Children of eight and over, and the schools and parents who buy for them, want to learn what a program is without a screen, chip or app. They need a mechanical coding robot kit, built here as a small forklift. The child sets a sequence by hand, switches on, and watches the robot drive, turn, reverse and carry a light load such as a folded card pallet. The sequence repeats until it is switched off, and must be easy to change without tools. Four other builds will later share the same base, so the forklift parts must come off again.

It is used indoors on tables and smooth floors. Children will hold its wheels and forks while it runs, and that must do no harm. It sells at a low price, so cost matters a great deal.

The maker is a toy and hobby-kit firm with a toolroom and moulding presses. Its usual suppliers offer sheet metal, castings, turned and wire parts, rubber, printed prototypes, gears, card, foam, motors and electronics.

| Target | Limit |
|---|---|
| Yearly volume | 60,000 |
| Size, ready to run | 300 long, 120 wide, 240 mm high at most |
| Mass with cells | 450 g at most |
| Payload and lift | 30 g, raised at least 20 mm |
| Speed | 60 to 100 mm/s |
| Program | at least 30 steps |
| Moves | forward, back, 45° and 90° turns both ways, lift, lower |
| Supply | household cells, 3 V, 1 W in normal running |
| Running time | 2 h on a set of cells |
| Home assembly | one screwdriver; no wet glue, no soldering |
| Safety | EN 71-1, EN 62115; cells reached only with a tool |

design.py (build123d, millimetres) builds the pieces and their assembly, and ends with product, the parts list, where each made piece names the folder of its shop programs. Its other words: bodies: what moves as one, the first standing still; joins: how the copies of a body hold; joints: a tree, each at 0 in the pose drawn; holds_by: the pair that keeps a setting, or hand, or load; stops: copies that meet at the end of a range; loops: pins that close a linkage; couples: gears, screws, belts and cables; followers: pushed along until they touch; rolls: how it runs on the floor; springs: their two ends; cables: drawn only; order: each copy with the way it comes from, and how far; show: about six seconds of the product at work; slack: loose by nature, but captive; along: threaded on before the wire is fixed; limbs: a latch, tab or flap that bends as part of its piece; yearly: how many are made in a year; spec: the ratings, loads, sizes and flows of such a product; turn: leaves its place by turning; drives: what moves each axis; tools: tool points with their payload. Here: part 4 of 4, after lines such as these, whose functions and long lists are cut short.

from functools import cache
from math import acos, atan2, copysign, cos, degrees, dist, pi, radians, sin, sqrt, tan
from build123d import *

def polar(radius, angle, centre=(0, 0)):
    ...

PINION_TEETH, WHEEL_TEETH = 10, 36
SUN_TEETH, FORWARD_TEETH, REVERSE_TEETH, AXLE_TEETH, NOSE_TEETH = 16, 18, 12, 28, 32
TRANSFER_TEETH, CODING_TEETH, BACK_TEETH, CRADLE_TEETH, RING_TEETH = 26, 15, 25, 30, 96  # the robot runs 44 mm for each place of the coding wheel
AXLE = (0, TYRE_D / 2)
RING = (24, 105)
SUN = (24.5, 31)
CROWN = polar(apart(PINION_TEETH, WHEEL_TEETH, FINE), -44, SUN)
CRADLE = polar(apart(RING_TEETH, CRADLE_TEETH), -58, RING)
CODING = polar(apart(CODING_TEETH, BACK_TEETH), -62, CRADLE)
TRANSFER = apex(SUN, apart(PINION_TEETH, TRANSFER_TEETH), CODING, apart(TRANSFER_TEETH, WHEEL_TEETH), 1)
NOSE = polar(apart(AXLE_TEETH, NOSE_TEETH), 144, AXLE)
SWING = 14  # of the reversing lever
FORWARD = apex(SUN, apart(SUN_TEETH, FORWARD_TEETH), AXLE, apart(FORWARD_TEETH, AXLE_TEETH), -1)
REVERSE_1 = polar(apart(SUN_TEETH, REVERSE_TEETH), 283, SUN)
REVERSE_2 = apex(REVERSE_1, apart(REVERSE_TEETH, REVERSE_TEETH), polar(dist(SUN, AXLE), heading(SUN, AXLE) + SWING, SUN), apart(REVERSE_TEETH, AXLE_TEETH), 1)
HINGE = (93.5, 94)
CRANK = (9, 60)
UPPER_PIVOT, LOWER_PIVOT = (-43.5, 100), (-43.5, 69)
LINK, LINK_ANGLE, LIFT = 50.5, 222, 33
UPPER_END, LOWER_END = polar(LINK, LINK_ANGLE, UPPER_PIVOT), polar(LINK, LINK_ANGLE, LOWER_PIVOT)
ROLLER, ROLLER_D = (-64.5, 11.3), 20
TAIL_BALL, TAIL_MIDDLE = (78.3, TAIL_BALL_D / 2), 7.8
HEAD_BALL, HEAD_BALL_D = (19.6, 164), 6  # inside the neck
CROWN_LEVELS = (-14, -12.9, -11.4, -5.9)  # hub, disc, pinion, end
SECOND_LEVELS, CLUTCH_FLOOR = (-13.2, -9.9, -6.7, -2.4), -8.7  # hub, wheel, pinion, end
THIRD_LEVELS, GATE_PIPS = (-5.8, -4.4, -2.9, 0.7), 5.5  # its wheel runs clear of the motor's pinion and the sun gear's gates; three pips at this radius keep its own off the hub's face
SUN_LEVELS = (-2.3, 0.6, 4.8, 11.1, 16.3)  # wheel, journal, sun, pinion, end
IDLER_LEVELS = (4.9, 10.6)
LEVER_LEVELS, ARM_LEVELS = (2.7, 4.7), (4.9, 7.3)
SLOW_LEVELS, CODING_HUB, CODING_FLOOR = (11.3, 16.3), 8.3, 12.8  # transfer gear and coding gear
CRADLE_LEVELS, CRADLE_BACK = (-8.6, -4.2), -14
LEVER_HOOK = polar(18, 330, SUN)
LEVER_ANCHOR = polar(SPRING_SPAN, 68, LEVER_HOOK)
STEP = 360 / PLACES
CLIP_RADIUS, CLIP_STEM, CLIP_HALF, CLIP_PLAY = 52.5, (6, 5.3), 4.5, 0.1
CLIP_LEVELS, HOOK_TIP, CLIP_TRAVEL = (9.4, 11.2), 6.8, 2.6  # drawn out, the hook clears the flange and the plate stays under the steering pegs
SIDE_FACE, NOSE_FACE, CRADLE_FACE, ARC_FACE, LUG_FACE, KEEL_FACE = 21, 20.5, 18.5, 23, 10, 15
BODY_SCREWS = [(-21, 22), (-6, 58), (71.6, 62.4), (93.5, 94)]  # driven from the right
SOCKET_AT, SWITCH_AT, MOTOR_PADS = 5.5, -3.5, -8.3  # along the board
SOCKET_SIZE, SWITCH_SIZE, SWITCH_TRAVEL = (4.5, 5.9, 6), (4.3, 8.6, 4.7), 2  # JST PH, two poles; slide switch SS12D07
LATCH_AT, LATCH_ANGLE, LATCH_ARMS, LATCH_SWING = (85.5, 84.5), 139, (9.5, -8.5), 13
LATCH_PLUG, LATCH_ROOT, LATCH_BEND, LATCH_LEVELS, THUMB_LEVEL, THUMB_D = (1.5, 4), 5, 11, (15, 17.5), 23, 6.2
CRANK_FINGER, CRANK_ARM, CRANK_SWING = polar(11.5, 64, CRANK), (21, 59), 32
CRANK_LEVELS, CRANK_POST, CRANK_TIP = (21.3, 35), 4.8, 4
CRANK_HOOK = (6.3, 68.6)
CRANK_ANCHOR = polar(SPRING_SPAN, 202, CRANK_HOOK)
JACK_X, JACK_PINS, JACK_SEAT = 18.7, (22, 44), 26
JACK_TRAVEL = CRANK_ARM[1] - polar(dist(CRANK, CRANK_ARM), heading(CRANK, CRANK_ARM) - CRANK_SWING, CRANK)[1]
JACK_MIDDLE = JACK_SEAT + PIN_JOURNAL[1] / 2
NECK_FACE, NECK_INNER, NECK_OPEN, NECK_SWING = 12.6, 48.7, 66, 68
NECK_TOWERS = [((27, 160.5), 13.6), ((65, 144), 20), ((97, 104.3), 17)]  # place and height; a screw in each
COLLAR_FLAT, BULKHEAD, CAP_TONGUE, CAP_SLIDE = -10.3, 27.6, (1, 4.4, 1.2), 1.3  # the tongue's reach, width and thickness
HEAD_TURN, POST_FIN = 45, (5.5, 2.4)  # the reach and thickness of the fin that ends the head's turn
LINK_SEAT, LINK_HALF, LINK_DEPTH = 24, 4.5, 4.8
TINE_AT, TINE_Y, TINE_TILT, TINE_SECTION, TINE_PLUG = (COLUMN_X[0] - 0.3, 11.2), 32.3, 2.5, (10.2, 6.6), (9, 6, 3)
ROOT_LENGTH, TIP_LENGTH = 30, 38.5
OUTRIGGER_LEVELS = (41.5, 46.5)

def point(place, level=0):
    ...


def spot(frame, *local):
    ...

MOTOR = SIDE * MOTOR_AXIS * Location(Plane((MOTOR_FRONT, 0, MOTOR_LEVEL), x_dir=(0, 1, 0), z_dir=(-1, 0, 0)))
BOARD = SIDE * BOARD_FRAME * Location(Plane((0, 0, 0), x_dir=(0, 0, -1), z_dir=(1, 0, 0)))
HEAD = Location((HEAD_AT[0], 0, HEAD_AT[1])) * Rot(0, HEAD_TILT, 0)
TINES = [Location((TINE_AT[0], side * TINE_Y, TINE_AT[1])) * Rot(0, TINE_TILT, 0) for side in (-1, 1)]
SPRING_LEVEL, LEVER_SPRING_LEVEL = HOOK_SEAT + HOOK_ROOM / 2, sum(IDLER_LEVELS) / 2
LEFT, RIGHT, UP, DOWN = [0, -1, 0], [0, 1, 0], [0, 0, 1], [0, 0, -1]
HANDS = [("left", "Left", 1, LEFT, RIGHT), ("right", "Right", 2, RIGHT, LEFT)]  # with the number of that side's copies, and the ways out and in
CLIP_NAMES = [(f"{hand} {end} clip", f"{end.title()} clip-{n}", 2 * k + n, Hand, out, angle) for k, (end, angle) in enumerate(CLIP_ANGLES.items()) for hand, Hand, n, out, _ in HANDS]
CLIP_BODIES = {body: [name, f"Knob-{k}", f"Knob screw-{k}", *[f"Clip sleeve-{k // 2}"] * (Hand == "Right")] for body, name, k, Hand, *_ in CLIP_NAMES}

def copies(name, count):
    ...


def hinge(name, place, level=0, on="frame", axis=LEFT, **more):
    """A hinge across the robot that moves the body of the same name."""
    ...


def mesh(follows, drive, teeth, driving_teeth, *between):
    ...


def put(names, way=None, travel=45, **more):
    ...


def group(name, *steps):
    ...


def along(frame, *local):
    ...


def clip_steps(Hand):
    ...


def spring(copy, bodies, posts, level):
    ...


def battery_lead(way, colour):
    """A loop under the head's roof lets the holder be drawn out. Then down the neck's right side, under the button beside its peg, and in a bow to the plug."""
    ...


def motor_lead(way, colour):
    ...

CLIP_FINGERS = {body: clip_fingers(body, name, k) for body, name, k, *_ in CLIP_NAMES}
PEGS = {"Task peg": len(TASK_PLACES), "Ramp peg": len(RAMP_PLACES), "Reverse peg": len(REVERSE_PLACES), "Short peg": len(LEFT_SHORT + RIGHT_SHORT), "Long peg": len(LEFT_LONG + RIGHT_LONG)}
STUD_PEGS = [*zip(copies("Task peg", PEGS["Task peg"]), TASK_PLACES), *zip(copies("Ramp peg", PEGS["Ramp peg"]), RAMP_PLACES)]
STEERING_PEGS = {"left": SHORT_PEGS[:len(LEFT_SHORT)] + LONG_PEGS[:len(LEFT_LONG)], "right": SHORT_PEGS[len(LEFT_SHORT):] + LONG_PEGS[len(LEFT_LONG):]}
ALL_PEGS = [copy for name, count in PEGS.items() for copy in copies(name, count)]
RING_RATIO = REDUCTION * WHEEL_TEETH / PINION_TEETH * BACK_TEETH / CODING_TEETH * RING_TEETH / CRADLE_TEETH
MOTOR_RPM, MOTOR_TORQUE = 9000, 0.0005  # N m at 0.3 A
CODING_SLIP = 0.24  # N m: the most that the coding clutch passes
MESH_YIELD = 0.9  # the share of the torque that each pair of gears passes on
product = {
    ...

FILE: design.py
    # The pegs, the attachments and the plug are pulled off again by hand, the tyres are stretched on, and the pads are self-adhesive
    "joins": [[a, b, "press"] for a, b in [
        ("Motor pinion-1", "Armature-1"), ("Coding clutch-1", "Coding pinion-1"), ("Axle gear-1", "Axle-1"), ("Sun shaft-1", "Right body-1"), ("Crown shaft-1", "Right body-1"),
        ("Clip sleeve-1", "Front clip-2"), ("Clip sleeve-2", "Rear clip-2"), ("Start mark-1", "Coding wheel-1"),
        ("Tail-1", "Left body-1"), ("Ball cup-1", "Tail-1"), ("Plug-1", "Socket-1"), ("Switch cap-1", "Switch slider-1"), ("Wire button-1", "Right neck-1"), ("Ear-1", "Head base-1"),
        *((copy, "Coding wheel-1") for copy in ALL_PEGS),
        *(two for _, Hand, n, *_ in HANDS for two in [
            (f"Wheel-{n}", "Axle-1"), (f"Tyre-{n}", f"Wheel-{n}"), (f"Dome-{n}", f"Wheel-{n}"), (f"Eye-{n}", "Face plate-1"),
            (f"Foot-{n}", f"{Hand} jack-1"), (f"Spring post-{n}", f"{Hand} crank-1"), (f"Roller pin-{n}", f"Roller-{n}"),
            *((copy, f"{Hand} body-1") for copy in (f"Jack pin-{n}", f"Jack pin-{n + 2}", f"Crank cap-{n}", f"Spring post-{n + 2}", f"Latch-{n}", f"{Hand} bracket-1", f"{Hand} outrigger-1")),
            (f"Bracket pin-{n}", f"{Hand} bracket-1"), (f"{Hand} upper link-1", "Rocker-1"), (f"Tine tip-{n}", f"Tine root-{n}"),
            *((copy, f"{Hand} upright-1") for copy in (f"Carriage pin-{n}", f"Carriage pin-{n + 2}", "Crossbars-1", f"Tine root-{n}"))])]]
    + [["Head post-1", "Head base-1", "snap"], ["Socket-1", "Board-1", "solder"], ["Switch-1", "Board-1", "solder"], ["Pad-1", "Left upright-1", "glue"], ["Pad-2", "Right upright-1", "glue"]],
    "joints": [
        hinge("coding wheel", RING),
        hinge("cradle gear", CRADLE, sum(CRADLE_LEVELS) / 2),
        hinge("coding gear", CODING),
        hinge("transfer gear", TRANSFER, sum(SLOW_LEVELS) / 2),
        hinge("sun gear", SUN, SUN_LEVELS[2]),
        hinge("third gear", CROWN, THIRD_LEVELS[2]),
        hinge("second gear", SUN, SECOND_LEVELS[2]),
        hinge("crown gear", CROWN, CROWN_LEVELS[2]),
        {"name": "rotor", "type": "hinge", "on": "frame", "moves": "rotor", "at": spot(MOTOR, 0, 0, 0), "axis": along(MOTOR, 0, 0, 1)},
        hinge("reversing lever", SUN, sum(LEVER_LEVELS) / 2, axis=RIGHT, range=[0, SWING]),
        *(hinge(name, place, sum(IDLER_LEVELS) / 2, "reversing lever") for name, place in (("forward idler", FORWARD), ("first reverse idler", REVERSE_1), ("second reverse idler", REVERSE_2))),
        hinge("axle", AXLE),
        hinge("nose gear", NOSE),
        hinge("lift", UPPER_PIVOT, axis=RIGHT, range=[0, LIFT]),
        hinge("carriage", UPPER_END, on="lift", range=[0, LIFT]),
        *(joint for hand, _, _, out, _ in HANDS for joint in [
            hinge(f"{hand} lower link", LOWER_PIVOT, -out[1] * (LINK_SEAT + 2.5), axis=RIGHT, range=[0, LIFT]),
            hinge(f"{hand} crank", CRANK, -out[1] * sum(CRANK_LEVELS) / 2, axis=RIGHT, range=[0, CRANK_SWING]),
            # The foot lands halfway down, and the rest of the stroke lifts that side of the robot
            {"name": f"{hand} jack", "type": "slide", "on": "frame", "moves": f"{hand} jack", "at": point((JACK_X, sum(JACK_PINS) / 2), -out[1] * JACK_MIDDLE), "axis": DOWN, "range": [0, JACK_TRAVEL]},
            hinge(f"{hand} roller", ROLLER, -out[1] * sum(OUTRIGGER_LEVELS) / 2)]),
        *({"name": body, "type": "slide", "on": "frame", "moves": body, "at": point(polar(CLIP_RADIUS, angle, RING), -out[1] * CRADLE_FACE), "axis": out, "range": [0, CLIP_TRAVEL], "holds_by": [name, f"{Hand} body-1"]} for body, name, _, Hand, out, angle in CLIP_NAMES),
        # The latches keep the neck shut, and its weight keeps it open on its stop
        hinge("neck", HINGE, axis=RIGHT, range=[0, NECK_SWING], after={"left latch": LATCH_SWING, "right latch": LATCH_SWING}, holds_by="hand"),
        {"name": "head", "type": "ball", "on": "neck", "moves": "head", "at": point(HEAD_BALL), "axis": UP, "range": {"tilt": [-8, 8], "lean": [-8, 8], "turn": [-HEAD_TURN, HEAD_TURN]}, "holds_by": ["Head post-1", "O-ring-1"]},
        {"name": "tail ball", "type": "ball", "on": "frame", "moves": "tail ball", "at": point(TAIL_BALL, TAIL_MIDDLE), "axis": LEFT, "slack": True},
        {"name": "switch", "type": "slide", "on": "frame", "moves": "switch", "at": spot(BOARD, 0, SWITCH_AT, 3), "axis": along(BOARD, 1, 0, 0), "range": [0, SWITCH_TRAVEL], "holds_by": ["Switch slider-1", "Switch-1"]},
    ],
    "limbs": [{"name": f"{hand} latch", "of": f"Latch-{n}", "box": [[-15, -5, LATCH_BEND], [15, 5, 25]], "at": point(LATCH_AT, -out[1] * LATCH_BEND), "axis": point(polar(out[1], LATCH_ANGLE + 90)), "range": [0, LATCH_SWING]} for hand, _, n, out, _ in HANDS]
    + [finger for two in CLIP_FINGERS.values() for finger in two],
    "loops": [{"between": [f"{hand} lower link", "carriage"], "at": point(LOWER_END, -out[1] * (LINK_SEAT + 2.5)), "axis": LEFT} for hand, _, _, out, _ in HANDS],
    "couples": [
        mesh("cradle gear", "coding wheel", CRADLE_TEETH, RING_TEETH, "Cradle gear-1", "Coding wheel-1"),
        mesh("coding gear", "cradle gear", CODING_TEETH, BACK_TEETH, "Coding pinion-1", "Cradle gear-1"),
        mesh("transfer gear", "coding gear", TRANSFER_TEETH, WHEEL_TEETH, "Transfer gear-1", "Coding gear-1"),
        mesh("sun gear", "transfer gear", PINION_TEETH, TRANSFER_TEETH, "Sun gear-1", "Transfer gear-1"),
        mesh("third gear", "sun gear", PINION_TEETH, WHEEL_TEETH, "Third gear-1", "Sun gear-1"),
        mesh("second gear", "third gear", PINION_TEETH, WHEEL_TEETH, "Clutch pinion-1", "Third gear-1"),
        mesh("crown gear", "second gear", PINION_TEETH, WHEEL_TEETH, "Crown gear-1", "Second gear-1"),
        mesh("rotor", "crown gear", PINION_TEETH, WHEEL_TEETH, "Motor pinion-1", "Crown gear-1"),
        # This is the forward train. When the lever swings, the idlers also roll round the sun: from 6 degrees the forward idler is clear of the axle gear, and from 9 the second reverse idler turns it backward at the same ratio
        mesh("forward idler", "sun gear", FORWARD_TEETH, SUN_TEETH, "Forward idler-1", "Sun gear-1"),
        mesh("first reverse idler", "sun gear", REVERSE_TEETH, SUN_TEETH, "Reverse idler-1", "Sun gear-1"),
        mesh("second reverse idler", "first reverse idler", REVERSE_TEETH, REVERSE_TEETH, "Reverse idler-2", "Reverse idler-1"),
        mesh("axle", "forward idler", AXLE_TEETH, FORWARD_TEETH, "Axle gear-1", "Forward idler-1"),
        mesh("nose gear", "axle", NOSE_TEETH, AXLE_TEETH, "Nose gear-1", "Axle gear-1"),
        # The crank's tip slides in the jack's jaw, so the stroke is a sine of its angle
        *({"follows": f"{hand} jack", "drive": f"{hand} crank", "ratio": JACK_TRAVEL / CRANK_SWING, "between": [f"{Hand} jack-1", f"{Hand} crank-1"]} for hand, Hand, *_ in HANDS),
        # The lift is a parallelogram of pinned links, not a gear train: all its angles change alike
        *({"follows": f"{hand} lower link", "drive": "lift", "ratio": 1, "between": [f"{Hand} lower link-1", f"Carriage pin-{n + 2}"]} for hand, Hand, n, *_ in HANDS),
        {"follows": "carriage", "drive": "left lower link", "ratio": 1, "between": ["Carriage pin-3", "Left lower link-1"]},
    ],
    "followers": [
        {"joint": "lift", "between": ["Rocker-1", *(copy for copy, _ in STUD_PEGS)], "toward": -1},
        {"joint": "reversing lever", "between": ["Reversing lever-1", *copies("Reverse peg", PEGS["Reverse peg"])], "toward": -1},
        *({"joint": f"{hand} crank", "between": [f"{Hand} crank-1", *STEERING_PEGS[hand]], "toward": -1} for hand, Hand, *_ in HANDS),
        *({"joint": finger["name"], "between": [finger["name"], f"{Hand} body-1"], "toward": -1} for body, _, _, Hand, *_ in CLIP_NAMES for finger in CLIP_FINGERS[body]),
    ],

    "stops": [
        *({"joint": "lift", "at": end, "between": ["Left lower link-1", "Left bracket-1"]} for end in (0, LIFT)),
        *({"joint": "reversing lever", "at": end, "between": ["Reversing lever-1", "Gear bridge-1"]} for end in (0, SWING)),
        *({"joint": f"{hand} crank", "at": end, "between": [f"{Hand} jack-1", f"Jack pin-{n + k}"]} for hand, Hand, n, *_ in HANDS for end, k in ((0, 0), (CRANK_SWING, 2))),
        *({"joint": "neck", "at": end, "between": ["Left neck-1", "Left body-1"]} for end in (0, NECK_SWING)),
        *({"joint": body, "at": end, "between": [copy, f"{Hand} body-1"]} for body, name, k, Hand, *_ in CLIP_NAMES for end, copy in ((0, f"Knob-{k}"), (CLIP_TRAVEL, name))),
        *({"joint": f"{hand} latch", "at": LATCH_SWING, "between": [f"{hand} latch", f"{Hand} body-1"]} for hand, Hand, *_ in HANDS),
        *({"joint": "head.turn", "at": out[1] * HEAD_TURN, "between": ["Head post-1", f"{Hand} neck-1"]} for _, Hand, _, out, _ in HANDS),
    ],
    "springs": [spring("Spring-1", ("reversing lever", "frame"), (LEVER_HOOK, LEVER_ANCHOR), LEVER_SPRING_LEVEL)]
    + [spring(f"Spring-{n + 1}", (f"{hand} crank", "frame"), (CRANK_HOOK, CRANK_ANCHOR), -out[1] * SPRING_LEVEL) for hand, _, n, out, _ in HANDS],
    "rolls": {"along": [-1, 0, 0], "wheels": [["axle", "Tyre-1", "Tyre-2"]], "driven_by": "axle"},
    "drives": [{"joint": "coding wheel", "by": ["Motor-1", "Armature-1"], "rated": round(MOTOR_TORQUE * RING_RATIO * MESH_YIELD ** 8, 2), "speed": round(6 * MOTOR_RPM / RING_RATIO, 1),
                "peak": round(CODING_SLIP * BACK_TEETH / CODING_TEETH * RING_TEETH / CRADLE_TEETH * MESH_YIELD ** 2, 2)}],
    "tools": [{"on": "Tine root-1", "at": [TINE_AT[0] - ROOT_LENGTH, 0, TINE_AT[1] + 4.5], "payload_kg": 0.03}],
    # One rail: 3 V from two AAA cells; 0.3 A running, 0.5 A while a clutch slips, and about 1.2 A for an instant at the start. The orange and blue wires bring it to the board's socket.
    # A 0.5 A resettable fuse and the slide switch, which is also the stop, lie in the plus side; the red and black leads feed the motor. There are no sensors or brakes.
    "cables": [battery_lead(-1, "#e8591a rubber"), battery_lead(1, "#2040b0 rubber"), motor_lead(-1, "red rubber"), motor_lead(1, "black rubber")],
    "order": [
        put("Right body-1"),
        *clip_steps("Right"),
        put(copies("Clip sleeve", 2), LEFT),
        put(["Sun shaft-1", "Crown shaft-1"], LEFT),
        put("Crown gear-1", LEFT),
        put("Second gear-1", LEFT),
        put("Clutch pinion-1", LEFT),
        group("motor", put(["Motor-1", "Armature-1"]), put("Motor pinion-1", along(MOTOR, 0, 0, 1), 10)),
        put("@motor", LEFT),
        *(put(name, LEFT) for name in ("Motor cap-1", "Third gear-1", "Sun gear-1", "Coding pinion-1", "Cradle gear-1", "Gear bridge-1", copies("Bridge screw", 2))),
        *(put(name, LEFT) for name in ("Reversing lever-1", "Forward idler-1", "Reverse idler-1", "Reverse idler-2", "Spring-1", "Transfer gear-1", "Coding gear-1", "Coding clutch-1")),
        put("Nose gear-1", LEFT),
        group("axle", put("Axle-1"), put("Axle gear-1", LEFT, 50)),
        put("@axle", LEFT, 70),
        group("board", put("Board-1"), *(put(name, along(BOARD, 0, 0, 1), 10) for name in ("Socket-1", ["Switch-1", "Switch slider-1"]))),
        put("@board", LEFT),
        put("Nose frame-1", LEFT),
        group("left half", put("Left body-1"), *clip_steps("Left")),
        put("@left half", LEFT, 60),
        put(copies("Body screw", len(BODY_SCREWS)), RIGHT),
        put("Switch cap-1", along(BOARD, 0, 0, 1), 10),
        group("tail", put("Tail-1"), put("Tail ball-1", RIGHT, 15), put("Ball cup-1", RIGHT, 15)),
        put("@tail", LEFT),
        *(step for hand, Hand, n, out, _ in HANDS for step in [
            group(f"{hand} jack", put(f"{Hand} jack-1"), put(f"Foot-{n}", DOWN, 10)),
            put(f"@{hand} jack", out),
            *(put(name, out) for name in ([f"Jack pin-{n}", f"Jack pin-{n + 2}"], f"{Hand} crank-1", f"Crank cap-{n}", f"Spring-{n + 1}", [f"Spring post-{n}", f"Spring post-{n + 2}"]))]),
        group("program", put("Coding wheel-1"), put("Start mark-1", [-1, 0, 0], 10),
              *(put(copy, point(polar(1, k * STEP)), 10) for copy, k in STUD_PEGS),
              *(put(copy, LEFT, 10) for copy in copies("Reverse peg", PEGS["Reverse peg"])),
              *(put(copy, out, 10) for hand, _, _, out, _ in HANDS for copy in STEERING_PEGS[hand])),
        put("@program", point(polar(1, 100)), 90, aside={copy: [CLIP_TRAVEL * v for v in out] for body, *_, out, _ in CLIP_NAMES for copy in CLIP_BODIES[body] + [finger["name"] for finger in CLIP_FINGERS[body]]}),
        *(group(f"{hand} neck", put(f"{Hand} neck-1"), put(f"O-ring-{n}", back, 10)) for hand, Hand, n, _, back in HANDS),
        put("@right neck", RIGHT),
        put("Head post-1", LEFT),
        put("@left neck", LEFT),
        put(copies("Neck screw", len(NECK_TOWERS)), LEFT),
        put("Latch-1", LEFT),
        put("Latch-2", RIGHT),
        # The holder goes in before the top, so that its leads are laid into their notch with the plug already on them
        group("head", put("Head base-1"), put("Face plate-1", along(HEAD, -1, 0, 0), 15),
              group("battery", put("Battery holder-1"), put(copies("Cell", 2), along(HEAD, 0, 0, 1), 15)),
              put("@battery", along(HEAD, 0, 0, 1), 30), put("Head top-1", along(HEAD, 0, 0, 1), 30), put(copies("Head screw", 2), along(HEAD, 0, 0, -1), 25),
              put("Ear-1", RIGHT, 15), put(copies("Eye", 2), along(HEAD, -1, 0, 0), 15),
              put("Battery cap-1", path=[along(HEAD, CAP_SLIDE, 0, 0), along(HEAD, 0, -15, 0)]), put("Cap screw-1", LEFT, 15)),
        put("@head", along(HEAD, 0, 0, 1), 20),
        put("Wire button-1", RIGHT),
        put("Plug-1", along(BOARD, 0, 0, 1), 10),
        put("Right bracket-1", RIGHT),
        put("Rocker-1", LEFT, 60),
        put("Left bracket-1", LEFT),
        group("carriage", put("Crossbars-1"), *(step for _, Hand, n, out, _ in HANDS for step in [
            put(f"{Hand} upright-1", out, 10), put(f"Pad-{n}", [-1, 0, 0], 10), put(f"Tine root-{n}", along(TINES[0], -1, 0, 0), 15), put(f"Tine tip-{n}", along(TINES[0], -1, 0, 0), 15)])),
        *(put(name, out) for _, Hand, n, out, _ in HANDS for name in (f"Collar-{n}", f"{Hand} upper link-1", f"{Hand} lower link-1", f"Bracket pin-{n}")),
        put("@carriage", [-1, 0, 0], 40),
        *(step for hand, Hand, n, out, back in HANDS for step in [
            put([f"Carriage pin-{n}", f"Carriage pin-{n + 2}"], out),
            group(f"{hand} outrigger", put(f"{Hand} outrigger-1"), put(f"Roller pin-{n}", out, 15), put(f"Roller-{n}", back, 10)),
            put(f"@{hand} outrigger", out),
            group(f"{hand} wheel", put(f"Wheel-{n}"), put(f"Tyre-{n}", back, 15), put(f"Dome-{n}", out, 15)),
            put(f"@{hand} wheel", out)]),
    ],
    "show": [{"move": {"switch": SWITCH_TRAVEL}, "seconds": 0.4}, {"move": {"coding wheel": 186}, "seconds": 6, "steady": True}, {"move": {"head.turn": -30}, "seconds": 0.6}],
    "spec": {"size": [263, None, 210], "grams": 330, "volts": 3, "watts": 1},
}
